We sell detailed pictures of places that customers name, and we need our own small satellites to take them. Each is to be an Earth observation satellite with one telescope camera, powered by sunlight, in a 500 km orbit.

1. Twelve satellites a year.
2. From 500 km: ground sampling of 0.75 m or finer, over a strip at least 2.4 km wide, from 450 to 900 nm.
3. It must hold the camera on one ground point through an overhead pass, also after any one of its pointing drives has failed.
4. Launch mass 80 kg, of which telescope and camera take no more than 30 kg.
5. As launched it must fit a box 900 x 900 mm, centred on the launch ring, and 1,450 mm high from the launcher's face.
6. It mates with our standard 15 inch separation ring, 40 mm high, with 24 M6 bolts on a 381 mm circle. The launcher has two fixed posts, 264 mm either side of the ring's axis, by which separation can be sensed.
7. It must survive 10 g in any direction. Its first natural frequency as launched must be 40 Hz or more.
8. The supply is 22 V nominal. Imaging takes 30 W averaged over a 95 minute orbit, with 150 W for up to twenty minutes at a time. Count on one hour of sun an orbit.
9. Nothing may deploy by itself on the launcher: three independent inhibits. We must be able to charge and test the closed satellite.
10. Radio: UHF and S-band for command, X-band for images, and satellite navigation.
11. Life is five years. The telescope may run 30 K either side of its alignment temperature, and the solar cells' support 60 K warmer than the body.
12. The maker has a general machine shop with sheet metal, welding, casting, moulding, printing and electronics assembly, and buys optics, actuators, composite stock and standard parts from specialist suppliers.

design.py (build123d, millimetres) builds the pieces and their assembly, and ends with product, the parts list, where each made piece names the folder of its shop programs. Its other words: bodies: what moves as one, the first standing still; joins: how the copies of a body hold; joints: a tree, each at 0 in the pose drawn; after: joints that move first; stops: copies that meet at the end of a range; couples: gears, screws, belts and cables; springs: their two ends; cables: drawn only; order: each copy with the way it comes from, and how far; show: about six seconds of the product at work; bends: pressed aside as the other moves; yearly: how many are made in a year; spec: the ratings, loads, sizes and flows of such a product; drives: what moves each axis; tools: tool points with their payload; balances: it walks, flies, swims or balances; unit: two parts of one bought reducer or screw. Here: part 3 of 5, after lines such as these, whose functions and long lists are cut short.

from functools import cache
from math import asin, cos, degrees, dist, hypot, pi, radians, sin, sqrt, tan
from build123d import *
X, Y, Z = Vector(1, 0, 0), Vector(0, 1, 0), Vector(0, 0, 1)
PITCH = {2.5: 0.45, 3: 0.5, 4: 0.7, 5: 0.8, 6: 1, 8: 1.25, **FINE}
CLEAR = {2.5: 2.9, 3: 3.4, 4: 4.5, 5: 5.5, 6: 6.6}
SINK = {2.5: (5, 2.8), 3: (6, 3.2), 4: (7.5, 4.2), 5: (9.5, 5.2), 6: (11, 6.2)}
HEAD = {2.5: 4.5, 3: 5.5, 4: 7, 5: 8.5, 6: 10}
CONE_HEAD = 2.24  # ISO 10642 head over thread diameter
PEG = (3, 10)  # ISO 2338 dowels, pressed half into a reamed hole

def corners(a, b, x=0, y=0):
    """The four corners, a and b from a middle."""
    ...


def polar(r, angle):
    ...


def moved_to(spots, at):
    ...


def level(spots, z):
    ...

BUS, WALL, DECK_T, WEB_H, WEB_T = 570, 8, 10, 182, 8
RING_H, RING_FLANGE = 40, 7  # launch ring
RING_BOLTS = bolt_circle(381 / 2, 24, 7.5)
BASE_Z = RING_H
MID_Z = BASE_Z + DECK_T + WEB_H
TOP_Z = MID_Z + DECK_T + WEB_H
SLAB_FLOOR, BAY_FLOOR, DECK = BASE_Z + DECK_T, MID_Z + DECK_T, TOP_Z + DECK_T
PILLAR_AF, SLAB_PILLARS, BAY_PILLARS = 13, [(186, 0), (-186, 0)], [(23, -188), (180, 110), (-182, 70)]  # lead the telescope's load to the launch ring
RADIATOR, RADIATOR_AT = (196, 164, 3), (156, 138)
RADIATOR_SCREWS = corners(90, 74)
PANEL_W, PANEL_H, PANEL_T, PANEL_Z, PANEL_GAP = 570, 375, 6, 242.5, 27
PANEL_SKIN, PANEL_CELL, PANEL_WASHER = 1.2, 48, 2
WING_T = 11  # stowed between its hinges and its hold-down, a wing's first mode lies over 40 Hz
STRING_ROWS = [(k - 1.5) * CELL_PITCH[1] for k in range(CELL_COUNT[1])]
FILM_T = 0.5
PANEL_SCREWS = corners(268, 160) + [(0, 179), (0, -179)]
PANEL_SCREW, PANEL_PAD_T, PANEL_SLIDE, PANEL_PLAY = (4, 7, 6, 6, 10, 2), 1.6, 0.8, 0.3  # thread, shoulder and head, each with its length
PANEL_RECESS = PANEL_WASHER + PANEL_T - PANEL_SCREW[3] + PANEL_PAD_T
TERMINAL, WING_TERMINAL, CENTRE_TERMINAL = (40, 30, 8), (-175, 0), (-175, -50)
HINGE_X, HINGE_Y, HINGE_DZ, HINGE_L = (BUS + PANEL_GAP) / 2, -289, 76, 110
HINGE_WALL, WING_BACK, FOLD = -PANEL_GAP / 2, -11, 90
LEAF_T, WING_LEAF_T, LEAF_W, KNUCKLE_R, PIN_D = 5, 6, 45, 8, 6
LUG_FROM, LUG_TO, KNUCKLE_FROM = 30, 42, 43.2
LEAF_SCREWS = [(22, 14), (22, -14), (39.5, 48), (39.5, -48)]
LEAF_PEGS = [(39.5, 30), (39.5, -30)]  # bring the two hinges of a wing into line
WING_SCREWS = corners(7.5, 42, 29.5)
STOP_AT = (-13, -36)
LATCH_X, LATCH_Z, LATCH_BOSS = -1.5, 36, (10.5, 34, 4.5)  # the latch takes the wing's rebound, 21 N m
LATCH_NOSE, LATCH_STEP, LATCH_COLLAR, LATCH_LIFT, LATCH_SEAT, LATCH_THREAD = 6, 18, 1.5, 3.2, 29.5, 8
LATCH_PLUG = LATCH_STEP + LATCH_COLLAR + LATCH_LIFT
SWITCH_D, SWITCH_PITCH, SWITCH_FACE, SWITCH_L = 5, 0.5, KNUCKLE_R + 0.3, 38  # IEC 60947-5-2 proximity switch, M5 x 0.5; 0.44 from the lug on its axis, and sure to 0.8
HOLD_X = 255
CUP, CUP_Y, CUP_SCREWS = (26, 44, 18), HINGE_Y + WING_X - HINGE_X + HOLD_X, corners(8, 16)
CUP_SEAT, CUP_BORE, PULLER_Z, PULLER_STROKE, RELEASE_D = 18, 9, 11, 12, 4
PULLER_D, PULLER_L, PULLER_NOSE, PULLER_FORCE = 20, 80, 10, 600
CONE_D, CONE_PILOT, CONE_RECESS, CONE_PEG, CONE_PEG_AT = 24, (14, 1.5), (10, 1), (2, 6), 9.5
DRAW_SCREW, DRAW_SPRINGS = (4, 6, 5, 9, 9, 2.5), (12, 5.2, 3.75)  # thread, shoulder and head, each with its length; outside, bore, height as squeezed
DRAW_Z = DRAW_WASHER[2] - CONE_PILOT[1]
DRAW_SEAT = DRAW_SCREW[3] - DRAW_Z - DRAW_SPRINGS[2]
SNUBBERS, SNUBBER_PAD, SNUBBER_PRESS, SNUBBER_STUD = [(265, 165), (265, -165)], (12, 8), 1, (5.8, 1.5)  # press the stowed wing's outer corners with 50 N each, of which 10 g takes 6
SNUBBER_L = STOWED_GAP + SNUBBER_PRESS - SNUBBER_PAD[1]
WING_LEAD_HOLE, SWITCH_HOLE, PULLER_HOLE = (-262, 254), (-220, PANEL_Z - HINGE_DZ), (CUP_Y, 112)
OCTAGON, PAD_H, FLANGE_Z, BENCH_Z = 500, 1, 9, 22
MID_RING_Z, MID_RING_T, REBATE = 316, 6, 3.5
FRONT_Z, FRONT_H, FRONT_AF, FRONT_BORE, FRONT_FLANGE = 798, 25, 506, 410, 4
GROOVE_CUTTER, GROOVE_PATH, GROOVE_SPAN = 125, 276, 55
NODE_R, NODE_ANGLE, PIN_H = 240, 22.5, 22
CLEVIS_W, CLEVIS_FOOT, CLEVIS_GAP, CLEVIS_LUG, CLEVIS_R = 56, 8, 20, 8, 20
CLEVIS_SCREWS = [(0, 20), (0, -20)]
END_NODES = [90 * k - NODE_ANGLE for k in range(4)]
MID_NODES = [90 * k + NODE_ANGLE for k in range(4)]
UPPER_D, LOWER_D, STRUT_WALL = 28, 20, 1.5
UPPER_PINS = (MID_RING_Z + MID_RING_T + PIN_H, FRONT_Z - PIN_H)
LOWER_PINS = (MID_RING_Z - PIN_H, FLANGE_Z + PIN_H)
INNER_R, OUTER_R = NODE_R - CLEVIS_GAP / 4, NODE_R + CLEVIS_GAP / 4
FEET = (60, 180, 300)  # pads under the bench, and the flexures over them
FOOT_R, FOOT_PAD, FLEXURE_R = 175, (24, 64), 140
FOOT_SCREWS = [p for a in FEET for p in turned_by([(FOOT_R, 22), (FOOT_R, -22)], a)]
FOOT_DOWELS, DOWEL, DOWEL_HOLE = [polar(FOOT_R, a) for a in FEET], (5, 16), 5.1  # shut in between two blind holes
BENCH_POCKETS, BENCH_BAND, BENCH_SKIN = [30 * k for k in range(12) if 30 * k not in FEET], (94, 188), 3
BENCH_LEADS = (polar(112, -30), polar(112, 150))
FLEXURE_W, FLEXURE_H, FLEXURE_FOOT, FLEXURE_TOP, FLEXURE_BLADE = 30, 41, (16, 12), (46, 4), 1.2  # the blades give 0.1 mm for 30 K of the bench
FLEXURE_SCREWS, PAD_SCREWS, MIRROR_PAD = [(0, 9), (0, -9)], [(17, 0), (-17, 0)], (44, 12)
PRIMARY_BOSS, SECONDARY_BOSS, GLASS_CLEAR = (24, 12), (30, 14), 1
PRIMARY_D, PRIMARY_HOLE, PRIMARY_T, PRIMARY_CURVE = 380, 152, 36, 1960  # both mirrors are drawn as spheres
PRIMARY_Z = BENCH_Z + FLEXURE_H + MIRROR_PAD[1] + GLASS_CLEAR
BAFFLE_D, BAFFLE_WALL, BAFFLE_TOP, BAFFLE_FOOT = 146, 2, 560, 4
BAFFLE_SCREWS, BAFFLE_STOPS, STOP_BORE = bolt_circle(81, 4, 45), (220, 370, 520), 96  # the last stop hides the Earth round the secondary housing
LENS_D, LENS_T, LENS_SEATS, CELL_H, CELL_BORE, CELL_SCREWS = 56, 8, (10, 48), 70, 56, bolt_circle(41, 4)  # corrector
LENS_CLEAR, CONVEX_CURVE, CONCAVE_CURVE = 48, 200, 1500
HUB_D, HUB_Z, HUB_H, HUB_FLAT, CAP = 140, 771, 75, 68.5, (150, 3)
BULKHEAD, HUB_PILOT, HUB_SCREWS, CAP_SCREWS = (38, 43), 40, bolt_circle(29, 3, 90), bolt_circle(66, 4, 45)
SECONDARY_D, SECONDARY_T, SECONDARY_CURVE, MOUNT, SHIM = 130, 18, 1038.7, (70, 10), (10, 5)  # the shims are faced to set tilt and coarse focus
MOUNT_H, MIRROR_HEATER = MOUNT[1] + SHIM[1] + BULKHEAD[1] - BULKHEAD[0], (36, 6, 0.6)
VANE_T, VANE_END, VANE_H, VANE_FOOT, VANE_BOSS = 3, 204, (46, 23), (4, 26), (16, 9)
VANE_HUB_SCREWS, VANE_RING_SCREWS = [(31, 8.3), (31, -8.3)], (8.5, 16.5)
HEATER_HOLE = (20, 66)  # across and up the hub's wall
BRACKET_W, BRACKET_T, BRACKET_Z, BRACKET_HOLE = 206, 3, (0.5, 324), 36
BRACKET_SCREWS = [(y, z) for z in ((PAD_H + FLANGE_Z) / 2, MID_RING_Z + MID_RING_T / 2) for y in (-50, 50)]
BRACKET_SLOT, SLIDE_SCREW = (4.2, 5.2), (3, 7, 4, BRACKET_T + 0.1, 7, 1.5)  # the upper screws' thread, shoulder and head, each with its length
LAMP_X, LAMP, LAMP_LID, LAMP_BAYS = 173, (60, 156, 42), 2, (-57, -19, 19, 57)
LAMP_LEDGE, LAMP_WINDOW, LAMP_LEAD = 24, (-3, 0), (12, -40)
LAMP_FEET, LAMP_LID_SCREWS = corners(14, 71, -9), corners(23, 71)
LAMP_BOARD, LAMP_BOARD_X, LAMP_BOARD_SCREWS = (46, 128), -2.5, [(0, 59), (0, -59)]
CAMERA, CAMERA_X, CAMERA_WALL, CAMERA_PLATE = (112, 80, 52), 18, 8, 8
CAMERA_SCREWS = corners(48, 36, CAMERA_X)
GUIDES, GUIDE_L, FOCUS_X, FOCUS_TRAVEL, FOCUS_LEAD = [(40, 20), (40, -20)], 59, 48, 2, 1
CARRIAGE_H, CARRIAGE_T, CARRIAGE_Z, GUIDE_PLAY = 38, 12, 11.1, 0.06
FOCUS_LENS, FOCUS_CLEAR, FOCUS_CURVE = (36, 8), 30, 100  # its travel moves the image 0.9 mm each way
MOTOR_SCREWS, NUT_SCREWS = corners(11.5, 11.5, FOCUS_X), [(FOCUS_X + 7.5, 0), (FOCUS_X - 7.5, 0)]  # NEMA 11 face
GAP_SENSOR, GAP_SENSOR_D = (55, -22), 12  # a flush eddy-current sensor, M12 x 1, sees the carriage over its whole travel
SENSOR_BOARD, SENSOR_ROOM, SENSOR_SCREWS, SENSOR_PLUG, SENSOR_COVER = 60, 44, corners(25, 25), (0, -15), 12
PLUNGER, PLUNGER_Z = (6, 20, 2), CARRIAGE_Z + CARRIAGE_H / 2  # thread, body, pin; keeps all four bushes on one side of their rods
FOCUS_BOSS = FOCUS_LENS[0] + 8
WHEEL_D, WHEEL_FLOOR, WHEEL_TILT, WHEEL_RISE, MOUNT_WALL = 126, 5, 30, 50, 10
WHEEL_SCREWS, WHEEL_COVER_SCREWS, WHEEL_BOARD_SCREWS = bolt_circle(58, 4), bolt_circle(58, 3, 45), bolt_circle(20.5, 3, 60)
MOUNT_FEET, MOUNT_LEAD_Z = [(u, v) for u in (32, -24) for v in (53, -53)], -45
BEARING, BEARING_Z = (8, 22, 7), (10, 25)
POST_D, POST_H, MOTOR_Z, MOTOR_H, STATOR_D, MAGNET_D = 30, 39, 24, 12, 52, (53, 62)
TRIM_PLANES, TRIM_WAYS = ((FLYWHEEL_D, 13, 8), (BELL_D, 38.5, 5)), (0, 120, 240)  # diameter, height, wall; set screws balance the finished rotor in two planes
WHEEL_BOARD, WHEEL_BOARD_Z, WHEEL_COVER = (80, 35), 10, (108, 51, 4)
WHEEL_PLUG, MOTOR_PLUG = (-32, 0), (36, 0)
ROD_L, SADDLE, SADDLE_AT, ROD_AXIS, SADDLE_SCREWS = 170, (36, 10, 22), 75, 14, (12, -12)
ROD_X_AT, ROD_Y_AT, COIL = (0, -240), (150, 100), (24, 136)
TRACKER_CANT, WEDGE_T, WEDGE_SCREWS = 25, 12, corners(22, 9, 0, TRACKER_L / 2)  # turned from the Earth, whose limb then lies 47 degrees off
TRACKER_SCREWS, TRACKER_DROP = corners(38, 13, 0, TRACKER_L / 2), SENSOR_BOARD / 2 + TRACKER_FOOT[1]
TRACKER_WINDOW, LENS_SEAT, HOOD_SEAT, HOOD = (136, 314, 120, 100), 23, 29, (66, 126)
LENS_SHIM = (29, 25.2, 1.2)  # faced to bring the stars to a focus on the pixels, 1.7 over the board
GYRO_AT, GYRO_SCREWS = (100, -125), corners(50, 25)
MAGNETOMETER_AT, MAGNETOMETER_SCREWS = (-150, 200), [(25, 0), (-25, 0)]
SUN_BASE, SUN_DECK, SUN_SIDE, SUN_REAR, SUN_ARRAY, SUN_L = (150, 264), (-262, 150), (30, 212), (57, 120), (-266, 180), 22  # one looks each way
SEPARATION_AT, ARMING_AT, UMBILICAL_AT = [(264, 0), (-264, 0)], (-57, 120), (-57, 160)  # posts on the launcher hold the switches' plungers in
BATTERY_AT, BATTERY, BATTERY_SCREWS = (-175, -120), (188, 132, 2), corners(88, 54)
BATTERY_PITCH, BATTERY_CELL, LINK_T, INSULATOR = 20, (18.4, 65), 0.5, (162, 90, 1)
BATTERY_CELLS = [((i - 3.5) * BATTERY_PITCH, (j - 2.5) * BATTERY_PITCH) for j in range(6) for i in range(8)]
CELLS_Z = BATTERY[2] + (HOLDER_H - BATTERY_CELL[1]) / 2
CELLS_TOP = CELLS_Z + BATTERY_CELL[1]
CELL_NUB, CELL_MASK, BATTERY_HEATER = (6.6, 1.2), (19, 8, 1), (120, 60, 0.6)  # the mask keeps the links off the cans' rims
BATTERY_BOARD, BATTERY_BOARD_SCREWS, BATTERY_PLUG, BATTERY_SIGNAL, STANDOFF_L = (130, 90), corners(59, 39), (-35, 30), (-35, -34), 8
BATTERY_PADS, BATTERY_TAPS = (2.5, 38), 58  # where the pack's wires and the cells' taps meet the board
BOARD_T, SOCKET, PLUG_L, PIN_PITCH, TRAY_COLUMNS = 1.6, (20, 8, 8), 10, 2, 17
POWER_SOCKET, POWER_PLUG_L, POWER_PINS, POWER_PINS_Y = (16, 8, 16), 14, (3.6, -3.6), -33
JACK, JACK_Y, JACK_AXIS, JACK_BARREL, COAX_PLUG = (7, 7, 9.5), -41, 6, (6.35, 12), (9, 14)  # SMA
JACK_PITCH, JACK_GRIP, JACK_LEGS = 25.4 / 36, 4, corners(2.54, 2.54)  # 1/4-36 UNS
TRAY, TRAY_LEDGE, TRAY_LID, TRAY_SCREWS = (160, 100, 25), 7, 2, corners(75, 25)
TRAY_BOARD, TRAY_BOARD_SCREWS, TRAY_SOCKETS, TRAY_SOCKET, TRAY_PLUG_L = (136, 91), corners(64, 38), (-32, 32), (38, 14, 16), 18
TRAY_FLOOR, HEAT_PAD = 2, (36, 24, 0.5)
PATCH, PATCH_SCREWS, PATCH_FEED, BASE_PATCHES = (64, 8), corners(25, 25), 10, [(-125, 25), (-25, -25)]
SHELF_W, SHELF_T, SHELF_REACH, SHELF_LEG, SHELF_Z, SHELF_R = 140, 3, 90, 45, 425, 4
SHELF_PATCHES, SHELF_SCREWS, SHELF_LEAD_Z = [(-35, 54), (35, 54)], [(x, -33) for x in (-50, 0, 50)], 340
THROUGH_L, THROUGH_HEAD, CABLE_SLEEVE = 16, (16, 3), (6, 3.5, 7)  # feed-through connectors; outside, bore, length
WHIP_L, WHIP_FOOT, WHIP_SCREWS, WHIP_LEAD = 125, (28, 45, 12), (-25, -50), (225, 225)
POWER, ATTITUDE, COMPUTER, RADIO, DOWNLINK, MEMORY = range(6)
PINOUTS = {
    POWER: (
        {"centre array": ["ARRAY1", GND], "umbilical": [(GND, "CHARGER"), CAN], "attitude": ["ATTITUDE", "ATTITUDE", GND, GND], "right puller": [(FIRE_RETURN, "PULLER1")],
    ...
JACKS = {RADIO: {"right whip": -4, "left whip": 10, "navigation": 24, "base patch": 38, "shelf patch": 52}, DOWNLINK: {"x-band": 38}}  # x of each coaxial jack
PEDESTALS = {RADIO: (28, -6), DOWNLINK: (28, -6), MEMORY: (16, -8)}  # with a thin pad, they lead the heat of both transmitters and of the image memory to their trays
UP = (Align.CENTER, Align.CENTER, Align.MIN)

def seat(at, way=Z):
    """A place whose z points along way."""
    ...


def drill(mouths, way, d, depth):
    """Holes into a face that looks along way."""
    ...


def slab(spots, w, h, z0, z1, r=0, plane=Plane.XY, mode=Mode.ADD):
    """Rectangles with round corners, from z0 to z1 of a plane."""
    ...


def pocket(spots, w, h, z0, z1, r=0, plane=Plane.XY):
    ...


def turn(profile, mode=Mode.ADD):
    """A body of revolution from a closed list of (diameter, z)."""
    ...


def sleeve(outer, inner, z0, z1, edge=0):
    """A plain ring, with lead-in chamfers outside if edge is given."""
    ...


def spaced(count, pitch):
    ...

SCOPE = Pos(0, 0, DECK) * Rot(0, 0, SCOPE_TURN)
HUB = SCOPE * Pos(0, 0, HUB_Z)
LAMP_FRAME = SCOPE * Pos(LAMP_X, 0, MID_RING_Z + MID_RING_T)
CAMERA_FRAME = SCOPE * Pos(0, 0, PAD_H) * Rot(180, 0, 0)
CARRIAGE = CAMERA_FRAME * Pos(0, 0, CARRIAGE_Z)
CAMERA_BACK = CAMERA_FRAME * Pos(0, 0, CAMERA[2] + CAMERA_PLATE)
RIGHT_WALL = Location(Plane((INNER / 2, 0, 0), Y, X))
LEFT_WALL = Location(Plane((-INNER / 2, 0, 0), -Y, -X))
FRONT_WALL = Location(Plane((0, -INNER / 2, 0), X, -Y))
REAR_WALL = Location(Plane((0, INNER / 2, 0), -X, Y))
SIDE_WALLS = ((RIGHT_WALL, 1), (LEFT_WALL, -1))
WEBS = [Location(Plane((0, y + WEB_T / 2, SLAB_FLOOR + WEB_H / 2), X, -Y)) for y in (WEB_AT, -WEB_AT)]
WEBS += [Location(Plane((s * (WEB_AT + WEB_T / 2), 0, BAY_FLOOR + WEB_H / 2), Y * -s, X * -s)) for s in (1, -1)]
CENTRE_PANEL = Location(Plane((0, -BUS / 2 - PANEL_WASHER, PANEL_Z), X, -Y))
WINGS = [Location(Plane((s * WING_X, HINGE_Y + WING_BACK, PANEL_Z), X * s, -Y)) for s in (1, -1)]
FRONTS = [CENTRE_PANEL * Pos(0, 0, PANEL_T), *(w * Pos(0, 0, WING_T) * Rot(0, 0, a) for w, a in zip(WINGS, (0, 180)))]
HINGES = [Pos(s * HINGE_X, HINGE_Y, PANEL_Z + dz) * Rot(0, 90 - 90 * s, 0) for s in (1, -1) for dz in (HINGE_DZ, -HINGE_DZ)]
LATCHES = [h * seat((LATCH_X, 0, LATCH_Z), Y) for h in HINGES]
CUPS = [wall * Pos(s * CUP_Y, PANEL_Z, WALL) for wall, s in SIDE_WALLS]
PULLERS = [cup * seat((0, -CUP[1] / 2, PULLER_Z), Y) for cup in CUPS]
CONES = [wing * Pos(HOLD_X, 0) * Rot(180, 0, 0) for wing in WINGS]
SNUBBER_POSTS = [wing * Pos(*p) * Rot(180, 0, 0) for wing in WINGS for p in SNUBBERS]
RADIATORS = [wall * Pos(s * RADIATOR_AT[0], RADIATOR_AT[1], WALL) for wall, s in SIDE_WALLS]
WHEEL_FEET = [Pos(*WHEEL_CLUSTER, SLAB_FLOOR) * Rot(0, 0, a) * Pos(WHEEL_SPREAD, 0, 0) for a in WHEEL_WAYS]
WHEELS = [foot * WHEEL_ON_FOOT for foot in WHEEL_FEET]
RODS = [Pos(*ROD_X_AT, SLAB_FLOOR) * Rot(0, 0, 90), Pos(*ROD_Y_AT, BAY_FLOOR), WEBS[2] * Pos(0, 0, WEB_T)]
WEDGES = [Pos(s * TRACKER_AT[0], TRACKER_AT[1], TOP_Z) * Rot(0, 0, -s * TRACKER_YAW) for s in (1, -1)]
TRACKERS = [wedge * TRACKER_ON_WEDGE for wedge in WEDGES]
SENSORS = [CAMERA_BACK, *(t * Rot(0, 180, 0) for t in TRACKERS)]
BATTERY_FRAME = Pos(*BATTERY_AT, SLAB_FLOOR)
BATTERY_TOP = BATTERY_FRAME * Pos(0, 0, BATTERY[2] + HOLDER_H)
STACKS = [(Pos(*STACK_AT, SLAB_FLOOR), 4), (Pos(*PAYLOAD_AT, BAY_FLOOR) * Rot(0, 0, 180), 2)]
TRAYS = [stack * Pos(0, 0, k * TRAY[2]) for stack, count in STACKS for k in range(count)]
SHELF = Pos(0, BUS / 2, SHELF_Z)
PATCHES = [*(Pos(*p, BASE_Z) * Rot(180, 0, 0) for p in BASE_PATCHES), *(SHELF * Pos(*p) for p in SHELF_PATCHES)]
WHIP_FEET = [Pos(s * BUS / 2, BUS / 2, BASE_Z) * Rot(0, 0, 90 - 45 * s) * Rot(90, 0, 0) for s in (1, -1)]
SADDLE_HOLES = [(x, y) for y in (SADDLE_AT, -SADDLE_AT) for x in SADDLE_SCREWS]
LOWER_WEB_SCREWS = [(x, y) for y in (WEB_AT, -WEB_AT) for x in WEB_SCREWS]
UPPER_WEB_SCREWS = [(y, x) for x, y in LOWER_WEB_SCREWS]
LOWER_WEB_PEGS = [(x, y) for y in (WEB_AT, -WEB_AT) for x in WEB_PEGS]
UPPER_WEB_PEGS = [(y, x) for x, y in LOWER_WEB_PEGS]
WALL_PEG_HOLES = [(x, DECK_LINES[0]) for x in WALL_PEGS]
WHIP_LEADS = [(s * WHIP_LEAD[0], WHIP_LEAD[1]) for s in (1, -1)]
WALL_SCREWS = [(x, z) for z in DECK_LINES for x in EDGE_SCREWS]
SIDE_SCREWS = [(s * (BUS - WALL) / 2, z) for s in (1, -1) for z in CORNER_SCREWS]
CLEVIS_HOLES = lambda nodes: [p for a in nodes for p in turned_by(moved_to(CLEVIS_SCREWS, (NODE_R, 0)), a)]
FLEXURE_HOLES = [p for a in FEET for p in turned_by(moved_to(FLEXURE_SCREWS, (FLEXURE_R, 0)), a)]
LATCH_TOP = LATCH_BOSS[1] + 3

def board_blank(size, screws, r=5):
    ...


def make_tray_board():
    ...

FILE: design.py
@cache
def make_power_board():
    blank = make_tray_board()
    with BuildPart() as part:
        add(blank)
        drill([(x, POWER_PINS_Y, 0) for x in POWER_PINS], -Z, 2.7, BOARD_T)
    return part.part


@cache
def make_battery_board():
    blank = board_blank(BATTERY_BOARD, tuple(BATTERY_BOARD_SCREWS))
    with BuildPart() as part:
        add(blank)
        drill(level(corners(*BATTERY_PADS), 0), -Z, 2.15, BOARD_T)
        drill([(BATTERY_PLUG[0] + x, BATTERY_PLUG[1], 0) for x in POWER_PINS], -Z, 4.5, BOARD_T)
    return part.part


def make_lamp_board():
    return board_blank(LAMP_BOARD, tuple(LAMP_BOARD_SCREWS))


def make_sensor_board():
    return board_blank((SENSOR_BOARD, SENSOR_BOARD), tuple(SENSOR_SCREWS), 3)


@cache
def make_wheel_board():
    with BuildPart() as part:
        sleeve(*WHEEL_BOARD, 0, BOARD_T)
        drill(level(WHEEL_BOARD_SCREWS, 0), -Z, 2.7, BOARD_T)
    return part.part


# ---- Other bought units
@cache
def make_separation_ring():
    flange = RING_H - RING_FLANGE
    with BuildPart() as part:
        turn([(350, 0), (368, 0), (368, 4), (362, 8), (362, flange - 4), (368, flange), (402, flange), (402, RING_H), (356, RING_H), (356, 6), (350, 6)])
        drill(level(RING_BOLTS, RING_H), Z, CLEAR[6], RING_FLANGE)
    return part.part


@cache
def make_patch():
    with BuildPart() as part:
        slab([(0, 0)], PATCH[0], PATCH[0], 0, PATCH[1] - 1, 4)
        sleeve(46, 0, PATCH[1] - 1, PATCH[1])
        sleeve(6, 0, -14, 0)
        drill(level(PATCH_SCREWS, 0), -Z, 3, PATCH[1] - 1)
    return part.part


@cache
def make_coaxial_jack():
    (d, reach), (w, h, t) = JACK_BARREL, JACK
    with BuildPart() as part:
        slab([(0, 0)], w, h, 0, t)
        with Locations(seat((0, 0, JACK_AXIS), -Y)):
            Cylinder(d / 2, reach, align=UP)
    return part.part


@cache
def make_coaxial_plug():
    (d, length), bore = COAX_PLUG, JACK_BARREL[0]
    with BuildPart() as part:
        turn([(0, 0), (bore, 0), (bore, -JACK_GRIP), (d, -JACK_GRIP), (d, length), (0, length)])
    return part.part


@cache
def make_whip():
    with BuildPart() as part:
        turn([(0, -13), (6, -13), (6, 0), (10, 0), (10, 6), (3, 16), (3, WHIP_L), (0, WHIP_L)])
    return part.part


@cache
def make_threaded_unit(m, length, head, head_h):
    """A sensor, switch or socket that screws into a wall up to its collar."""
    with BuildPart() as part:
        turn([(0, -length), (m, -length), (m, 0), (head, 0), (head, head_h - 1), (head / 2, head_h - 1), (head / 2, head_h), (0, head_h)])
    return part.part


@cache
def make_flanged_unit(w, h, t, screws):
    """A box with a foot at each end and a connector toward +y."""
    with BuildPart() as part:
        slab([(0, 0)], w + 24, h, 0, 4, 3)
        slab([(0, 0)], w, h, 0, t, 3)
        slab([(0, h / 2 + 5)], SOCKET[0], 10, t / 2 - 4, t / 2 + 4)
        drill(level(screws, 0), -Z, CLEAR[4], 4)
    return part.part


@cache
def make_battery_cell():
    (d, length), (nub, high) = BATTERY_CELL, CELL_NUB
    with BuildPart() as part:
        turn([(0, 0), (d, 0), (d, length - high), (nub, length - high), (nub, length), (0, length)])
    return part.part


def hexagon(across, z0, z1, mode=Mode.ADD):
    with BuildSketch(Plane.XY.offset(z0)) as outline:
        RegularPolygon(across / 2, 6, major_radius=False)
    extrude(outline.sketch, amount=z1 - z0, mode=mode)


@cache
def make_screw(name):
    """ISO 4762 cap, 7380 button, 10642 countersunk and 4026 set screws."""
    standard, size = name.split()
    m, length = (float(v) for v in size[1:].split("x"))
    heads = {
        "ISO4762": [(m, 0), (HEAD[m], 0), (HEAD[m], m)],
        "ISO7380": [(m, 0), (1.8 * m, 0), (1.7 * m, 0.2 * m), (0.8 * m, 0.55 * m)],
        "ISO10642": [(m, -(CONE_HEAD - 1) * m / 2), (CONE_HEAD * m, 0)],
        "ISO4026": [(m, 0)],
    }
    top = heads[standard][-1][1]
    with BuildPart() as part:
        turn([(0, -length), (0.77 * m, -length), (m, 0.12 * m - length), *heads[standard], (0, top)])
        hexagon(m * (0.75 if standard == "ISO4762" else 0.5), top - 0.4 * m, top, Mode.SUBTRACT)
    return part.part


@cache
def make_nut(m, across, t):
    with BuildPart() as part:
        hexagon(across, 0, t)
        drill([(0, 0, t)], Z, m, t)
    return part.part


@cache
def make_dowel(d, length):
    with BuildPart() as part:
        sleeve(d, 0, 0, length, 0.1 * d)
    return part.part


@cache
def make_clip():
    with BuildPart() as part:
        sleeve(9, 4, 0, 0.7)
        pocket([(4.5, 0)], 9, 3.4, 0, 0.7)
    return part.part


# ---- Where the copies stand
def on(frames, spots, z, way=Z):
    return [frame * seat((x, y, z), way) for frame in frames for x, y in spots]


def strut_ends(pins):
    """Both ends of four inner, then four outer struts; the first end of each is at the middle ring."""
    ends = []
    for r, side in ((INNER_R, 1), (OUTER_R, -1)):
        for a in MID_NODES:
            nodes = [Vector(*polar(r, a), pins[0]), Vector(*polar(r, a + 2 * side * NODE_ANGLE), pins[1])]
            for here, there in (nodes, nodes[::-1]):
                along, outward = (there - here).normalized(), Vector(here.X, here.Y)
                ends.append(SCOPE * Location(Plane(here, outward - along * outward.dot(along), along)))
    return ends


SUNK = SINK[4][1]
PILLARS = level(SLAB_PILLARS, SLAB_FLOOR) + level(BAY_PILLARS, BAY_FLOOR)
NODE_SEATS = ((END_NODES, FLANGE_Z, 0), (MID_NODES, MID_RING_Z, 180), (MID_NODES, MID_RING_Z + MID_RING_T, 0), (END_NODES, FRONT_Z, 180))
CLEVISES = [SCOPE * Rot(0, 0, a) * Pos(NODE_R, 0, z) * Rot(flip, 0, 0) for nodes, z, flip in NODE_SEATS for a in nodes]
LOWER_ENDS, UPPER_ENDS = strut_ends(LOWER_PINS), strut_ends(UPPER_PINS)
VANES = [SCOPE * Rot(0, 0, a) * Pos(0, 0, FRONT_Z) * Rot(90, 0, 0) for a in range(0, 360, 90)]
SECONDARY_MOUNT = HUB * Pos(0, 0, BULKHEAD[1] - MOUNT_H)
BENCH_TOP = SCOPE * Pos(0, 0, BENCH_Z)
BAFFLE = BENCH_TOP * Pos(0, 0, BAFFLE_FOOT)
FLEXURES = [BENCH_TOP * Rot(0, 0, a) * Pos(FLEXURE_R, 0, 0) for a in FEET]
BRACKET = SCOPE * Location(Plane((OCTAGON / 2, 0, 0), Y, X))
LAMP_BOARD_FRAME = LAMP_FRAME * Pos(LAMP_BOARD_X, 0, LAMP_LEDGE + BOARD_T) * Rot(180, 0, 0)
BEARINGS = [w * Pos(0, 0, z) for w in WHEELS for z in BEARING_Z]
ROD_AXES = [r * Pos(0, 0, ROD_AXIS) * Rot(90, 0, 0) for r in RODS]

CELL_WAYS = (seat((0, 0, CELLS_TOP), -Z), Pos(0, 0, CELLS_Z))  # the rows alternate; the front one has its minus end up
CELLS = [BATTERY_FRAME * Pos(*p) * CELL_WAYS[k // 8 % 2] for k, p in enumerate(BATTERY_CELLS)]
LINK_ROWS = [(row, CELLS_Z - LINK_T) for row in (-2, 0, 2)] + [(row, CELLS_TOP) for row in (-1, 1)]
MASK_LEVELS = (CELLS_Z + CELL_NUB[1] - CELL_MASK[2], CELLS_TOP - CELL_NUB[1])
HEATER_Z = CELLS_TOP + LINK_T + INSULATOR[2]
LIDS = [stack * Pos(0, 0, count * TRAY[2]) for stack, count in STACKS]
TRAY_TOPS = [t * Pos(0, 0, TRAY_LEDGE + BOARD_T) for t in TRAYS]
SOCKET_SEATS = [(tray, x) for tray in PINOUTS for x in TRAY_SOCKETS[:len(PINOUTS[tray])]]
JACK_SEATS = [(tray, x) for tray in JACKS for x in JACKS[tray].values()]
POWER_SOCKETS = [TRAY_TOPS[POWER] * Pos(0, POWER_SOCKET[2] - TRAY[1] / 2, POWER_SOCKET[1] / 2) * Rot(90, 0, 0), BATTERY_TOP * Pos(*BATTERY_PLUG, STANDOFF_L + BOARD_T)]
SOCKETS = [w * Pos(*WHEEL_PLUG, WHEEL_BOARD_Z) * Rot(180, 0, 90) for w in WHEELS] + [s * Pos(*SENSOR_PLUG, BOARD_T) for s in SENSORS]
SOCKETS += [BATTERY_TOP * Pos(*BATTERY_SIGNAL, STANDOFF_L + BOARD_T)]
SUN_SENSORS = on([Pos()], [SUN_BASE], BASE_Z, -Z) + on([Pos()], [SUN_DECK], DECK) + [wall * Pos(s * SUN_SIDE[0], SUN_SIDE[1], WALL) for wall, s in SIDE_WALLS]
SUN_SENSORS += [seat((SUN_REAR[0], BUS / 2, SUN_REAR[1]), Y)]
THROUGHS = [wall * Pos(s * y, z, WALL) for wall, s in SIDE_WALLS for y, z in (WING_LEAD_HOLE, SWITCH_HOLE, PULLER_HOLE)] + on([SCOPE], BENCH_LEADS, PAD_H + BENCH_SKIN)
COAX_THROUGHS = [seat((x, BUS / 2, SHELF_LEAD_Z), Y) for x, _ in SHELF_PATCHES] + on([Pos()], WHIP_LEADS, BASE_Z, -Z)
CABLE_SLEEVES = [LAMP_FRAME * seat((*LAMP_LEAD, 3), -Z), HUB * seat((CABLE_SLEEVE[2] - sqrt((HUB_D / 2) ** 2 - HEATER_HOLE[0] ** 2), *HEATER_HOLE), -X)]

AT = {
    # Bus
    "Base plate": [Pos(0, 0, BASE_Z)],
    "Middle deck": [Pos(0, 0, MID_Z)],
    "Top deck": [Pos(0, 0, TOP_Z)],
    "Web": WEBS,
    "Pillar": [Pos(*p) for p in PILLARS],
    "Pillar screw": [seat((x, y, z + WEB_H + DECK_T - SINK[5][1])) for x, y, z in PILLARS] + [seat((x, y, z - DECK_T + SINK[5][1]), -Z) for x, y, z in PILLARS],
    "Right wall": [RIGHT_WALL],
    "Web dowel": [seat((x, y, z - PEG[1] / 2)) for spots, floor in ((LOWER_WEB_PEGS, SLAB_FLOOR), (UPPER_WEB_PEGS, BAY_FLOOR)) for z in (floor, floor + WEB_H) for x, y in spots],
    "Wall dowel": on([FRONT_WALL, REAR_WALL, RIGHT_WALL, LEFT_WALL], WALL_PEG_HOLES, -PEG[1] / 2),
    "Left wall": [LEFT_WALL],
    "Front wall": [FRONT_WALL],
    "Rear wall": [REAR_WALL],
    "Radiator": RADIATORS,
    "Separation ring": [Pos()],
    "Ring screw": on([Pos()], RING_BOLTS, RING_H - RING_FLANGE, -Z),
    "Base web screw": on([Pos()], LOWER_WEB_SCREWS, BASE_Z + SUNK, -Z),
    "Lower web screw": on([Pos()], LOWER_WEB_SCREWS, BAY_FLOOR - SUNK),
    "Upper web screw": on([Pos()], UPPER_WEB_SCREWS, MID_Z + SUNK, -Z),
    "Deck screw": on([Pos()], UPPER_WEB_SCREWS, DECK - SUNK),
    "End wall screw": on([FRONT_WALL, REAR_WALL], WALL_SCREWS, WALL - SUNK),
    "Side wall screw": on([RIGHT_WALL, LEFT_WALL], WALL_SCREWS, WALL - SUNK),
    "Corner screw": on([RIGHT_WALL, LEFT_WALL], SIDE_SCREWS, WALL - SINK[3][1]),
    "Radiator screw": on(RADIATORS, RADIATOR_SCREWS, RADIATOR[2]),
    # Array, hinges and hold-downs
    "Centre panel": [CENTRE_PANEL],
    "Wing panel": WINGS,
    "Insulating film": FRONTS,
    "Cell string": [front * Pos(0, y, FILM_T) for front in FRONTS for y in STRING_ROWS],
    "Panel terminal": [CENTRE_PANEL * Pos(*CENTRE_TERMINAL), *(wing * Pos(*WING_TERMINAL) for wing in WINGS)],
    "Panel washer": [CENTRE_PANEL * Pos(*p, -PANEL_WASHER) for p in PANEL_SCREWS],
    "Panel pad": on([CENTRE_PANEL], PANEL_SCREWS, PANEL_T - PANEL_RECESS),
    "Panel screw": on([CENTRE_PANEL], PANEL_SCREWS, -PANEL_WASHER),
    "Fixed leaf": HINGES,
    "Wing leaf": HINGES,
    "Bush": [*(h * seat(way * LUG_TO, way) for h in HINGES for way in (Z, -Z)), *on([CARRIAGE], GUIDES, 0, -Z), *on([CARRIAGE], GUIDES, CARRIAGE_H)],
    "Hinge pin": HINGES,
    "Pin clip": [h * seat(way * (HINGE_L / 2 + 0.125), way) for h in HINGES for way in (Z, -Z)],
    "Spring arbor": HINGES,
    "Hinge spring": HINGES,
    "Leaf screw": [h * seat((HINGE_WALL + LEAF_T, y, z), X) for h in HINGES for y, z in LEAF_SCREWS],
    "Leaf dowel": [h * seat((HINGE_WALL - PEG[1] / 2, y, z), X) for h in HINGES for y, z in LEAF_PEGS],
    "Wing screw": [h * seat((x, WING_BACK - WING_T, z), -Y) for h in HINGES for x, z in WING_SCREWS],
    "Stop screw": [h * seat((-16, *STOP_AT), -X) for h in HINGES],
    "Stop nut": [h * seat((HINGE_WALL, *STOP_AT), -X) for h in HINGES],
    "Latch pin": LATCHES[::2],
    "Latch spring": [latch * Pos(0, 0, LATCH_STEP + LATCH_COLLAR) for latch in LATCHES[::2]],
    "Latch plug": LATCHES[::2],
    "Switch holder": LATCHES[1::2],
    "Wing switch": LATCHES[1::2],
    "Switch nut": [latch * Pos(0, 0, LATCH_TOP) for latch in LATCHES[1::2]],
    "Holddown cup": CUPS,
    "Holddown cone": CONES,
    "Cone dowel": on(CONES, [(CONE_PEG_AT, 0)], -CONE_PEG[1] / 2),
    "Draw eye": CONES,
    "Draw washer": on(CONES, [(0, 0)], -CONE_PILOT[1]),
    "Draw springs": on(WINGS, [(HOLD_X, 0)], DRAW_SEAT),
    "Draw screw": on(WINGS, [(HOLD_X, 0)], -DRAW_Z),
    "Snubber post": SNUBBER_POSTS,
    "Snubber pad": on(SNUBBER_POSTS, [(0, 0)], SNUBBER_L),
    "Cup screw": on(CUPS, CUP_SCREWS, CUP[2] - SUNK),
    "Pin puller": PULLERS,
    "Release pin": PULLERS,
    # Telescope
    "Bench": [SCOPE],
    "Foot dowel": on([SCOPE], FOOT_DOWELS, -DOWEL[1] / 2),
    "Foot screw": on([SCOPE], FOOT_SCREWS, -DECK_T, -Z),
    "Barrel": [SCOPE * Pos(0, 0, FLANGE_Z) * Rot(0, 0, 180)],
    "Middle ring": [SCOPE * Pos(0, 0, MID_RING_Z)],
    "Rim pad": [SCOPE * Pos(0, 0, MID_RING_Z)],
    "Front ring": [SCOPE * Pos(0, 0, FRONT_Z)],
    "Clevis": CLEVISES,
    "Bench clevis screw": on([SCOPE], CLEVIS_HOLES(END_NODES), PAD_H + SINK[5][1], -Z),
    "Middle clevis screw": on(CLEVISES[8:12], CLEVIS_SCREWS, CLEVIS_FOOT),
    "Clevis nut": on(CLEVISES[:8], CLEVIS_SCREWS, CLEVIS_FOOT),
    "Front clevis screw": on(CLEVISES[12:], CLEVIS_SCREWS, CLEVIS_FOOT),
    "Node screw": [c * seat((CLEVIS_GAP / 2 + CLEVIS_LUG, 0, PIN_H), X) for c in CLEVISES],
    "Lower inner strut": LOWER_ENDS[:8:2],
    "Lower outer strut": LOWER_ENDS[8::2],
    "Upper inner strut": UPPER_ENDS[:8:2],
    "Upper outer strut": UPPER_ENDS[8::2],
    "Lower strut end": LOWER_ENDS,
    "Upper strut end": UPPER_ENDS,
    "Vane": VANES,
    "Vane hub screw": [v * seat((HUB_FLAT + VANE_FOOT[0], y, z), X) for v in VANES for y, z in VANE_HUB_SCREWS],
    "Vane ring screw": [v * seat((GROOVE_PATH - GROOVE_CUTTER / 2, y, 0), X) for v in VANES for y in VANE_RING_SCREWS],
    "Secondary housing": [HUB],
    "Secondary cap": [HUB * Pos(0, 0, HUB_H)],
    "Cap screw": on([HUB], CAP_SCREWS, HUB_H + CAP[1]),
    "Secondary shim": on([HUB], HUB_SCREWS, BULKHEAD[0] - SHIM[1]),
    "Secondary mount": [SECONDARY_MOUNT],
    "Secondary screw": on([HUB], HUB_SCREWS, BULKHEAD[1]),
    "Secondary mirror": [SECONDARY_MOUNT * Pos(0, 0, -GLASS_CLEAR - SECONDARY_T)],
    "Secondary heater": [SECONDARY_MOUNT * Pos(0, 0, MOUNT_H)],
    "Primary mirror": [SCOPE * Pos(0, 0, PRIMARY_Z)],
    "Flexure": FLEXURES,
    "Flexure dowel": on(FLEXURES, [(0, 0)], -PEG[1] / 2),
    "Mirror pad": [f * Pos(0, 0, FLEXURE_H) for f in FLEXURES],
    "Pad screw": on(FLEXURES, PAD_SCREWS, FLEXURE_H - FLEXURE_TOP[1], -Z),
    "Flexure screw": on([SCOPE], FLEXURE_HOLES, PAD_H + SUNK, -Z),
    "Baffle": [BAFFLE],
    "Baffle flange": [BENCH_TOP],
    "Baffle stop": [BAFFLE * Pos(0, 0, z) for z in BAFFLE_STOPS],
    "Baffle screw": on([BENCH_TOP], BAFFLE_SCREWS, BAFFLE_FOOT),
    "Corrector cell": [BENCH_TOP],
    "Corrector screw": on([BENCH_TOP], CELL_SCREWS, 5),
    "Convex lens": [BENCH_TOP * Pos(0, 0, LENS_SEATS[0])],
    "Concave lens": [BENCH_TOP * Pos(0, 0, LENS_SEATS[1])],
    "Lens spacer": [BENCH_TOP * Pos(0, 0, LENS_SEATS[0] + LENS_T)],
    "Lens ring": [BENCH_TOP * Pos(0, 0, LENS_SEATS[1] + LENS_T)],
    "Bracket": [BRACKET],
    "Bracket screw": on([BRACKET], BRACKET_SCREWS[:2], BRACKET_T),
    "Slide screw": on([BRACKET], BRACKET_SCREWS[2:], 0),
    "Lamp case": [LAMP_FRAME],
    "Lamp lid": [LAMP_FRAME * Pos(0, 0, LAMP[2])],
    "Lamp board": [LAMP_BOARD_FRAME],
    "Diffuser": [LAMP_FRAME * Pos(*LAMP_WINDOW, 3)],
    "Lamp board screw": on([LAMP_BOARD_FRAME], LAMP_BOARD_SCREWS, 0, -Z),
    "Lamp lid screw": on([LAMP_FRAME], LAMP_LID_SCREWS, LAMP[2] + LAMP_LID),
    "Lamp foot screw": on([LAMP_FRAME], LAMP_FEET, REBATE - MID_RING_T, -Z),
    # Camera and focus drive
    "Camera housing": [CAMERA_FRAME],
    "Guide rod": on([CAMERA_FRAME], GUIDES, 0.4),
    "Focus carriage": [CARRIAGE],
    "Focus lens": [CARRIAGE],
    "Spring plunger": [CAMERA_FRAME * seat((0, -FOCUS_BOSS / 2, PLUNGER_Z), -Y)],
    "Detector plate": [CAMERA_FRAME * Pos(0, 0, CAMERA[2])],
    "Filter": [CAMERA_FRAME * Pos(0, 0, CAMERA[2])],
    "Focus motor": [CAMERA_BACK * Pos(FOCUS_X, 0, 0)],
    "Lead screw": [CAMERA_BACK * Pos(FOCUS_X, 0, 20) * Rot(180, 0, 0)],
    "Focus nut": [CARRIAGE * Pos(FOCUS_X, 0, CARRIAGE_H)],
    "Motor screw": on([CAMERA_FRAME], MOTOR_SCREWS, CAMERA[2] + SINK[2.5][1], -Z),
    "Nut screw": on([CARRIAGE], NUT_SCREWS, CARRIAGE_H - CARRIAGE_T, -Z),
    "Focus sensor": [CAMERA_BACK * Pos(*GAP_SENSOR)],
    "Camera screw": on([CAMERA_BACK], CAMERA_SCREWS, 0),
    "Sensor board": SENSORS,
    "Image sensor": [s * Rot(180, 0, 0) for s in SENSORS],
    "Sensor cover": [s * Pos(0, 0, BOARD_T) for s in SENSORS],
    "Sensor screw": on(SENSORS, SENSOR_SCREWS, BOARD_T + SENSOR_COVER),
    # Reaction wheels
    "Wheel mount": WHEELS,
    "Wheel base": WHEELS,
    "Outer race": BEARINGS,
    "Inner race": BEARINGS,
    "Outer spacer": on(WHEELS, [(0, 0)], BEARING_Z[0] + BEARING[2]),
    "Inner spacer": on(WHEELS, [(0, 0)], BEARING_Z[0] + BEARING[2]),
    "Bearing ring": on(WHEELS, [(0, 0)], BEARING_Z[1] + BEARING[2]),
    "Wheel stator": on(WHEELS, [(0, 0)], MOTOR_Z),
    "Wheel magnets": on(WHEELS, [(0, 0)], MOTOR_Z),
    "Flywheel": WHEELS,
    "Trim screw": [w * seat((*polar(d / 2 - 0.5, a), z), Vector(polar(1, a))) for w in WHEELS for d, z, _ in TRIM_PLANES for a in TRIM_WAYS],
    "Wheel shaft": WHEELS,
    "Shaft washer": on(WHEELS, [(0, 0)], BEARING_Z[0], -Z),
    "Shaft nut": on(WHEELS, [(0, 0)], BEARING_Z[0] - 1.6, -Z),
    "Wheel board": [w * Pos(0, 0, WHEEL_BOARD_Z) for w in WHEELS],
    "Wheel board screw": on(WHEELS, WHEEL_BOARD_SCREWS, WHEEL_BOARD_Z + BOARD_T),
    "Wheel cover": [w * Pos(0, 0, WHEEL_FLOOR) for w in WHEELS],
    "Wheel cover screw": on(WHEELS, WHEEL_COVER_SCREWS, WHEEL_FLOOR + WHEEL_COVER[2]),
    "Wheel screw": on(WHEELS, WHEEL_SCREWS, WHEEL_FLOOR + WHEEL_COVER[2]),
    "Mount screw": on(WHEEL_FEET, MOUNT_FEET, SUNK - DECK_T, -Z),
    # Torque rods and attitude sensors
    "Rod core": ROD_AXES,
    "Rod coil": [r * Pos(0, 0, -COIL[1] / 2) for r in ROD_AXES],
    "Rod saddle": [r * Pos(0, y, 0) for r in RODS for y in (SADDLE_AT, -SADDLE_AT)],
    "Saddle screw": on(RODS, SADDLE_HOLES, SADDLE[2]),
    "Tracker body": TRACKERS,
    "Tracker hood": TRACKERS,
    "Lens shim": on(TRACKERS, [(0, 0)], LENS_SEAT),
    "Tracker lens": on(TRACKERS, [(0, 0)], LENS_SEAT + LENS_SHIM[2]),
    "Tracker wedge": WEDGES,
    "Wedge screw": on(WEDGES, WEDGE_SCREWS, DECK_T - SUNK),
    "Tracker screw": [t * seat((x, SENSOR_BOARD / 2, z), -Y) for t in TRACKERS for x, z in TRACKER_SCREWS],
    "Gyro": [Pos(*GYRO_AT, BAY_FLOOR)],
    "Magnetometer": [Pos(*MAGNETOMETER_AT, BAY_FLOOR) * Rot(0, 0, 180)],
    "Unit screw": on([Pos()], moved_to(GYRO_SCREWS, GYRO_AT) + moved_to(MAGNETOMETER_SCREWS, MAGNETOMETER_AT), BAY_FLOOR + 4),
    "Sun sensor": SUN_SENSORS,
    "Array sun sensor": [CENTRE_PANEL * Pos(SUN_ARRAY[0], SUN_ARRAY[1] - PANEL_Z, PANEL_T)],
    # Battery, electronics and antennas
    "Battery floor": [BATTERY_FRAME],
    "Cell holder": [BATTERY_FRAME * Pos(0, 0, BATTERY[2])],
    "Battery cell": CELLS,
    "Cell mask": [BATTERY_FRAME * Pos(0, y, MASK_LEVELS[row % 2]) for row, y in enumerate(spaced(6, BATTERY_PITCH))],
    "Cell link": [BATTERY_FRAME * Pos(0, row * BATTERY_PITCH, z) for row, z in LINK_ROWS],
    "Cell terminal": [BATTERY_FRAME * Rot(0, 0, a) * Pos(0, 2.5 * BATTERY_PITCH, CELLS_TOP) for a in (0, 180)],
    "Cell insulator": [BATTERY_FRAME * Pos(0, 0, z) for z in (BATTERY[2], CELLS_TOP + LINK_T)],
    "Battery heater": [BATTERY_FRAME * Pos(0, 0, HEATER_Z)],
    "Battery lid": [BATTERY_TOP],
    "Standoff": on([BATTERY_TOP], BATTERY_BOARD_SCREWS, 0),
    "Battery board": [BATTERY_TOP * Pos(0, 0, STANDOFF_L)],
    "Battery board screw": on([BATTERY_TOP], BATTERY_BOARD_SCREWS, STANDOFF_L + BOARD_T),
    "Battery screw": on([BATTERY_TOP], BATTERY_SCREWS, BATTERY[2]),
    "Power tray": [TRAYS[POWER]],
    "Tray": [TRAYS[k] for k in (ATTITUDE, COMPUTER)],
    "Radio tray": [TRAYS[RADIO]],
    "Downlink tray": [TRAYS[DOWNLINK]],
    "Memory tray": [TRAYS[MEMORY]],
    "Tray lid": LIDS,
    "Power board": [TRAYS[POWER] * Pos(0, 0, TRAY_LEDGE)],
    "Attitude board": [TRAYS[ATTITUDE] * Pos(0, 0, TRAY_LEDGE)],
    "Computer board": [TRAYS[COMPUTER] * Pos(0, 0, TRAY_LEDGE)],
    "Radio board": [TRAYS[RADIO] * Pos(0, 0, TRAY_LEDGE)],
    "Memory board": [TRAYS[MEMORY] * Pos(0, 0, TRAY_LEDGE)],
    "Downlink board": [TRAYS[DOWNLINK] * Pos(0, 0, TRAY_LEDGE)],
    "Heat pad": [TRAYS[k] * Pos(*at, TRAY_LEDGE - HEAT_PAD[2]) for k, at in PEDESTALS.items()],
    "Board screw": on(TRAYS, TRAY_BOARD_SCREWS, TRAY_LEDGE + BOARD_T),
    "Stack screw": on(LIDS[:1], TRAY_SCREWS, TRAY_LID),
    "Payload screw": on(LIDS[1:], TRAY_SCREWS, TRAY_LID),
    "Tray socket": [TRAY_TOPS[k] * Pos(x, (TRAY_SOCKET[1] - TRAY[1]) / 2) for k, x in SOCKET_SEATS],
    "Tray plug": [TRAY_TOPS[k] * Pos(x, -TRAY[1] / 2, TRAY_SOCKET[2] / 2) * Rot(90, 0, 0) for k, x in SOCKET_SEATS],
    "Coaxial jack": [TRAY_TOPS[k] * Pos(x, JACK_Y) for k, x in JACK_SEATS],
    "Coaxial plug": [TRAY_TOPS[k] * seat((x, JACK_Y - JACK_BARREL[1], JACK_AXIS), -Y) for k, x in JACK_SEATS],
    "Power socket": POWER_SOCKETS,
    "Power plug": [s * Pos(0, 0, POWER_SOCKET[2]) for s in POWER_SOCKETS],
    "Socket": SOCKETS,
    "Plug": [s * Pos(0, 0, SOCKET[2]) for s in SOCKETS],
    "Separation switch": on([Pos()], SEPARATION_AT, BASE_Z, -Z),
    "Arming plug": [seat((ARMING_AT[0], BUS / 2, ARMING_AT[1]), Y)],
    "Umbilical socket": [seat((UMBILICAL_AT[0], BUS / 2, UMBILICAL_AT[1]), Y)],
    "Feed-through": THROUGHS,
    "Coaxial feed-through": COAX_THROUGHS,
    "Cable sleeve": CABLE_SLEEVES,
    "Antenna shelf": [SHELF],
    "Shelf screw": [SHELF * seat((x, SHELF_T, z), Y) for x, z in SHELF_SCREWS],
    "S-band antenna": PATCHES[::2],
    "Navigation antenna": PATCHES[1:2],
    "X-band antenna": PATCHES[3:],
    "Base antenna screw": on(PATCHES[:2], PATCH_SCREWS, -DECK_T, -Z),
    "Shelf antenna screw": on(PATCHES[2:], PATCH_SCREWS, -SHELF_T, -Z),
    "Whip foot": WHIP_FEET,
    "Whip screw": [f * seat((x, -10, 0), -Y) for f in WHIP_FEET for x in WHIP_SCREWS],
    "Whip": [f * seat((WHIP_FOOT[0], 0, 0), X) for f in WHIP_FEET],
}

# ---- What the pieces are made of, or bought as
AL, AL_HARD, AL_SHEET, FR4 = "aluminium 6061-T6", "aluminium 7075-T6", "aluminium 5052-H32", "FR4"
TITANIUM, STAINLESS, FERRITIC, SPRING_WIRE = "titanium grade 2", "stainless steel 303", "stainless steel 430", "stainless spring steel 301"
HARD_STAINLESS = "stainless steel 420"  # bar that comes quenched and tempered, 600 MPa yield
TAB_STEEL = "steel DC01"  # strip that comes nickel-plated, as the cell cans that it is spot-welded to
WHITE, LIGHT, GREY, DARK, BLACK, PANEL_BLACK = (f"{c} paint" for c in ("#f3f7f7", "#d3d9d9", "#454545", "#2a2a2a", "#0c0c0c", "#292725"))
BARE, STEEL, BLACK_STEEL, AMBER, GREEN = "aluminium", "stainless steel", "blackened steel", "#c98a2b plastic", "#1f6b3a plastic"
BARE_TITANIUM = "titanium"
PIN_PULLER = f"spring-driven pin puller actuator 24 V 2 A, {PULLER_FORCE} N, {PULLER_STROKE} mm stroke, hardened pin with MoS2 film, M8 nose"
FOCUS_DRIVE = "stepper motor NEMA 11, 0.67 A, with lead screw 5 x 1 and nut"
WHEEL_MOTOR = "frameless outer-rotor brushless motor, ten poles, 24 V 1.5 A, 28 mN m/A, with Hall sensors"
LARGE_PAIR = "two-row 2 mm connector pair, 34-way, right-angle, keyed and latched, 3 A a pin"
SMALL_PAIR = "two-row 2 mm connector pair, 14-way, upright, keyed and latched, 3 A a pin"
POWER_PAIR = "two-pole power connector pair, keyed, 7.2 mm pitch, 60 A"
SUN_SENSOR = "quadrant sun sensor M12 x 1, 5 V, with its keyed plug"


def made(folder, material, finish, **more):
    return {"folder": folder, "material": material, "finish": finish, **more}


def bought(name, finish=None, grams=None, **more):
    return {k: v for k, v in {"bought": name, "finish": finish, "grams": grams, **more}.items() if v}


def thread(d, z0, z1, pitch=None, male=True, at=(0, 0)):
    return {"male": male, "d": d, "pitch": pitch or PITCH[d], "from": [*at, z0], "to": [*at, z1]}


def carbon_tube(d, grams):
    return bought(f"carbon-fibre tube {d} x {d - 2 * STRUT_WALL:g}, expansion under 1 um/m K, cut to length", BLACK, grams, material="carbon fibre")


def shoulder_screw(sizes, finish, grams):
    m, thread_l, shoulder, length = sizes[:4]
    return bought(f"shoulder screw M{m} x {thread_l}, shoulder {shoulder} x {length:g}", finish, grams, threads=[thread(m, 0, -thread_l)])


def screw(name):
    return make_screw(PIECES[name]["bought"])


PATCH_THREADS = [thread(3, 0, PATCH[1] - 1, male=False, at=p) for p in PATCH_SCREWS]
JACK_THREAD = {"male": True, "d": JACK_BARREL[0], "pitch": JACK_PITCH, "from": [0, -JACK_BARREL[1], JACK_AXIS], "to": [0, -JACK[1] / 2 - 2, JACK_AXIS]}
PIECES = {
    # Bus
    "Base plate": made("base_plate", AL, WHITE),
    "Middle deck": made("middle_deck", AL, BARE),
    "Top deck": made("top_deck", AL, WHITE),
    "Web": made("web", AL, BARE),
    "Pillar": made("pillar", AL, BARE),
    "Pillar screw": bought("ISO4762 M5x16", STEEL),
    "Right wall": made("right_wall", AL, WHITE),
    "Web dowel": bought("ISO2338 3x10", STEEL),
    "Wall dowel": bought("ISO2338 3x10", STEEL),
    "Left wall": made("left_wall", AL, WHITE),
    "Front wall": made("front_wall", AL, WHITE),
    "Rear wall": made("rear_wall", AL, WHITE),
    "Radiator": made("radiator", AL, "#dedee2 paint"),
    "Separation ring": bought("separation ring, 15 inch, flying half", BARE, 1050, material=AL_HARD),
    "Ring screw": bought("ISO4762 M6x16", STEEL),
    "Base web screw": bought("ISO4762 M4x16", STEEL),
    "Lower web screw": bought("ISO4762 M4x16", STEEL),
    "Upper web screw": bought("ISO4762 M4x16", STEEL),
    "Deck screw": bought("ISO4762 M4x16", STEEL),
    "End wall screw": bought("ISO4762 M4x12", STEEL),
    "Side wall screw": bought("ISO4762 M4x12", STEEL),
    "Corner screw": bought("ISO4762 M3x12", STEEL),

    "Radiator screw": bought("ISO7380 M4x10", STEEL),
    # Array, hinges and hold-downs
    "Centre panel": made("centre_panel", AL, PANEL_BLACK),
    "Wing panel": made("wing_panel", AL, PANEL_BLACK),
    "Insulating film": made("insulating_film", "PET", "#8c8c94 plastic"),
    "Cell string": bought("solar cell string, 11 triple-junction 40 x 80 with bypass diodes, 26 V 0.5 A", "#1c4498 plastic", 40),
    "Panel terminal": bought("terminal block with four blocking diodes, 60 V 3 A", DARK, 14),
    "Panel washer": made("panel_washer", "PTFE", "white plastic"),
    "Panel pad": bought("silicone washer 10 x 6 x 2, 70 Shore A, drawn squeezed", "black rubber", 0.1, material="silicone"),
    "Panel screw": shoulder_screw(PANEL_SCREW, BLACK_STEEL, 3),
    "Fixed leaf": made("fixed_leaf", AL_HARD, BARE),
    "Wing leaf": made("wing_leaf", AL_HARD, BARE),
    "Bush": made("bush", "phosphor bronze", "bronze"),
    "Hinge pin": made("hinge_pin", STAINLESS, STEEL),
    "Pin clip": bought("DIN6799 4", STEEL),
    "Spring arbor": made("spring_arbor", "PTFE", "white plastic"),
    "Hinge spring": made("hinge_spring", SPRING_WIRE, STEEL),
    "Leaf screw": bought("ISO4762 M4x12", STEEL),
    "Leaf dowel": bought("ISO2338 3x10", STEEL),
    "Wing screw": bought("ISO10642 M4x16", BLACK_STEEL),
    "Stop screw": bought("ISO4026 M4x16", STEEL),
    "Stop nut": bought("ISO4035 M4", STEEL),
    "Latch pin": made("latch_pin", HARD_STAINLESS, STEEL),
    "Latch spring": made("latch_spring", "stainless steel 304", STEEL),
    "Latch plug": made("latch_plug", STAINLESS, STEEL, threads=[thread(LATCH_THREAD, LATCH_BOSS[1] - 2, LATCH_PLUG)]),
    "Switch holder": made("switch_holder", STAINLESS, STEEL, threads=[thread(LATCH_THREAD, LATCH_BOSS[1] - 2, LATCH_PLUG), thread(SWITCH_D, LATCH_TOP, LATCH_PLUG, SWITCH_PITCH, male=False)]),
    "Wing switch": bought("all-metal (factor 1) inductive proximity switch M5 x 0.5 x 38, range 1 mm on aluminium, PNP normally closed, 10 to 30 V", STEEL, 5, threads=[thread(SWITCH_D, SWITCH_FACE + SWITCH_L, SWITCH_FACE, SWITCH_PITCH)]),
    "Switch nut": bought("ISO4035 M5x0.5", STEEL),
    "Holddown cup": made("holddown_cup", AL_HARD, BARE),
    "Holddown cone": made("holddown_cone", TITANIUM, BARE_TITANIUM),
    "Cone dowel": bought("ISO2338 2x6", STEEL),
    "Draw eye": made("draw_eye", "phosphor bronze", "bronze"),
    "Draw washer": bought("silicone washer 9 x 5.2 x 2.5, drawn squeezed", "grey rubber", 0.1, material="silicone"),
    "Draw springs": bought("five disc springs 12 x 5.2 x 0.6 in series, 4.75 high when free, 400 N at 3.75, drawn squeezed", BLACK_STEEL, 2),
    "Draw screw": shoulder_screw(DRAW_SCREW, BLACK_STEEL, 3),
    "Snubber post": made("snubber_post", AL, BARE, threads=[thread(4, -SNUBBER_STUD[1], -SNUBBER_STUD[0])]),
    "Snubber pad": bought("self-adhesive silicone bumper 12 x 8, 60 Shore A", "grey rubber", 1, material="silicone"),
    "Cup screw": bought("ISO4762 M4x20", STEEL),
    "Pin puller": bought(PIN_PULLER, LIGHT, 130, threads=[thread(8, 0, PULLER_NOSE)]),
    "Release pin": bought(PIN_PULLER, STEEL, 4),
    # Telescope
    "Bench": made("bench", AL, GREY),
    "Foot dowel": bought("ISO2338 5x16", STEEL),
    "Foot screw": bought("ISO4762 M6x20", STEEL),
    "Barrel": made("barrel", AL_SHEET, DARK),
    "Middle ring": made("middle_ring", AL, GREY),
    "Rim pad": bought("two-part silicone adhesive, low outgassing, 60 Shore A, cast in place on primed faces", "black rubber", 4, material="silicone"),
    "Front ring": made("front_ring", AL, DARK),
    "Clevis": made("clevis", AL_HARD, LIGHT),
    "Bench clevis screw": bought("ISO4762 M5x20", STEEL),
    "Middle clevis screw": bought("ISO4762 M5x30", STEEL),
    "Clevis nut": bought("ISO7040 M5", STEEL),
    "Front clevis screw": bought("ISO4762 M5x20", STEEL),
    "Node screw": bought("ISO7380 M6x35", BLACK_STEEL),
    "Lower inner strut": carbon_tube(LOWER_D, 31),
    "Lower outer strut": carbon_tube(LOWER_D, 32),
    "Upper inner strut": carbon_tube(UPPER_D, 73),
    "Upper outer strut": carbon_tube(UPPER_D, 74),
    "Lower strut end": made("lower_strut_end", TITANIUM, BLACK),
    "Upper strut end": made("upper_strut_end", TITANIUM, BLACK),
    "Vane": made("vane", AL, DARK),
    "Vane hub screw": bought("ISO4762 M4x10", BLACK_STEEL),
    "Vane ring screw": bought("ISO4762 M3x16", BLACK_STEEL),
    "Secondary housing": made("secondary_housing", AL, DARK),
    "Secondary cap": made("secondary_cap", AL, GREY),
    "Cap screw": bought("ISO10642 M3x8", BLACK_STEEL),
    "Secondary shim": made("secondary_shim", STAINLESS, STEEL),
    "Secondary mount": made("secondary_mount", TITANIUM, BARE_TITANIUM),
    "Secondary screw": bought("ISO4762 M4x16", STEEL),
    "Secondary mirror": bought(f"convex mirror {SECONDARY_D} mm, R {SECONDARY_CURVE}, conic -6.63, glass-ceramic, with a boss, silvered", "chrome", 660, material="glass"),
    "Secondary heater": bought("foil heater 24 V 2 W with thermostat and thermal fuse", AMBER, 2),
    "Primary mirror": bought(f"concave mirror {PRIMARY_D} mm, R {PRIMARY_CURVE}, conic -1.12, pocketed glass-ceramic, with three bosses, silvered", "chrome", 6310, material="glass"),
    "Flexure": made("flexure", TITANIUM, BARE_TITANIUM),
    "Flexure dowel": bought("ISO2338 3x10", STEEL),
    "Mirror pad": made("mirror_pad", TITANIUM, BARE_TITANIUM),
    "Pad screw": bought("ISO10642 M4x12", STEEL),
    "Flexure screw": bought("ISO4762 M4x25", STEEL),
    "Baffle": made("baffle", AL, "#1c1c1c paint"),
    "Baffle flange": made("baffle_flange", AL, BLACK),
    "Baffle stop": made("baffle_stop", AL_SHEET, BLACK),
    "Baffle screw": bought("ISO4762 M4x12", STEEL),
    "Corrector cell": made("corrector_cell", TITANIUM, BARE_TITANIUM, threads=[thread(58, CELL_H, CELL_H - 11, 1, male=False)]),
    "Corrector screw": bought("ISO4762 M4x12", STEEL),
    "Convex lens": bought(f"plano-convex lens {LENS_D} mm, R {CONVEX_CURVE}, fused silica", "clear", 46, material="glass"),
    "Concave lens": bought(f"plano-concave lens {LENS_D} mm, R {CONCAVE_CURVE}, fused silica", "clear", 43, material="glass"),
    "Lens spacer": made("lens_spacer", TITANIUM, BARE_TITANIUM),
    "Lens ring": made("lens_ring", STAINLESS, STEEL, threads=[thread(58, 12, 5, 1)]),
    "Bracket": made("bracket", AL, "#b2d8ec paint"),
    "Bracket screw": bought("ISO10642 M3x10", STEEL),
    "Slide screw": shoulder_screw(SLIDE_SCREW, STEEL, 1),
    "Lamp case": made("lamp_case", AL, WHITE),
    "Lamp lid": made("lamp_lid", AL_SHEET, WHITE),
    "Lamp board": made("lamp_board", FR4, GREEN),
    "Diffuser": bought("opal diffuser 36 x 2", "white plastic", 5, material="glass"),
    "Lamp board screw": bought("ISO4762 M3x8", STEEL),
    "Lamp lid screw": bought("ISO7380 M3x8", STEEL),
    "Lamp foot screw": bought("ISO4762 M3x8", STEEL),
    # Camera and focus drive
    "Camera housing": made("camera_housing", AL_HARD, BLACK),
    "Guide rod": made("guide_rod", STAINLESS, STEEL),
    "Focus carriage": made("focus_carriage", AL, BLACK),
    "Focus lens": bought(f"plano-concave lens {FOCUS_LENS[0]} mm, R {FOCUS_CURVE}, fused silica", "clear", 17, material="glass"),
    "Spring plunger": bought("spring plunger M6 x 20 with acetal pin and thread lock, 4 N", STEEL, 3, threads=[thread(PLUNGER[0], PLUNGER[1] + PLUNGER[2], PLUNGER[2])]),
    "Detector plate": made("detector_plate", AL, BLACK),
    "Filter": bought("striped six-band filter 36 x 28, 450 to 900 nm", "clear", 5, material="glass"),
    "Focus motor": bought(FOCUS_DRIVE, DARK, 110, threads=[thread(2.5, 0, 4, male=False, at=p) for p in moved_to(MOTOR_SCREWS, (-FOCUS_X, 0))]),
    "Lead screw": bought(FOCUS_DRIVE, STEEL, 9),
    "Focus nut": bought(FOCUS_DRIVE, "bronze", 13, threads=[thread(2.5, -4, 0, male=False, at=p) for p in moved_to(NUT_SCREWS, (-FOCUS_X, 0))]),
    "Motor screw": bought("ISO4762 M2.5x8", STEEL),
    "Nut screw": bought("ISO4762 M2.5x12", STEEL),
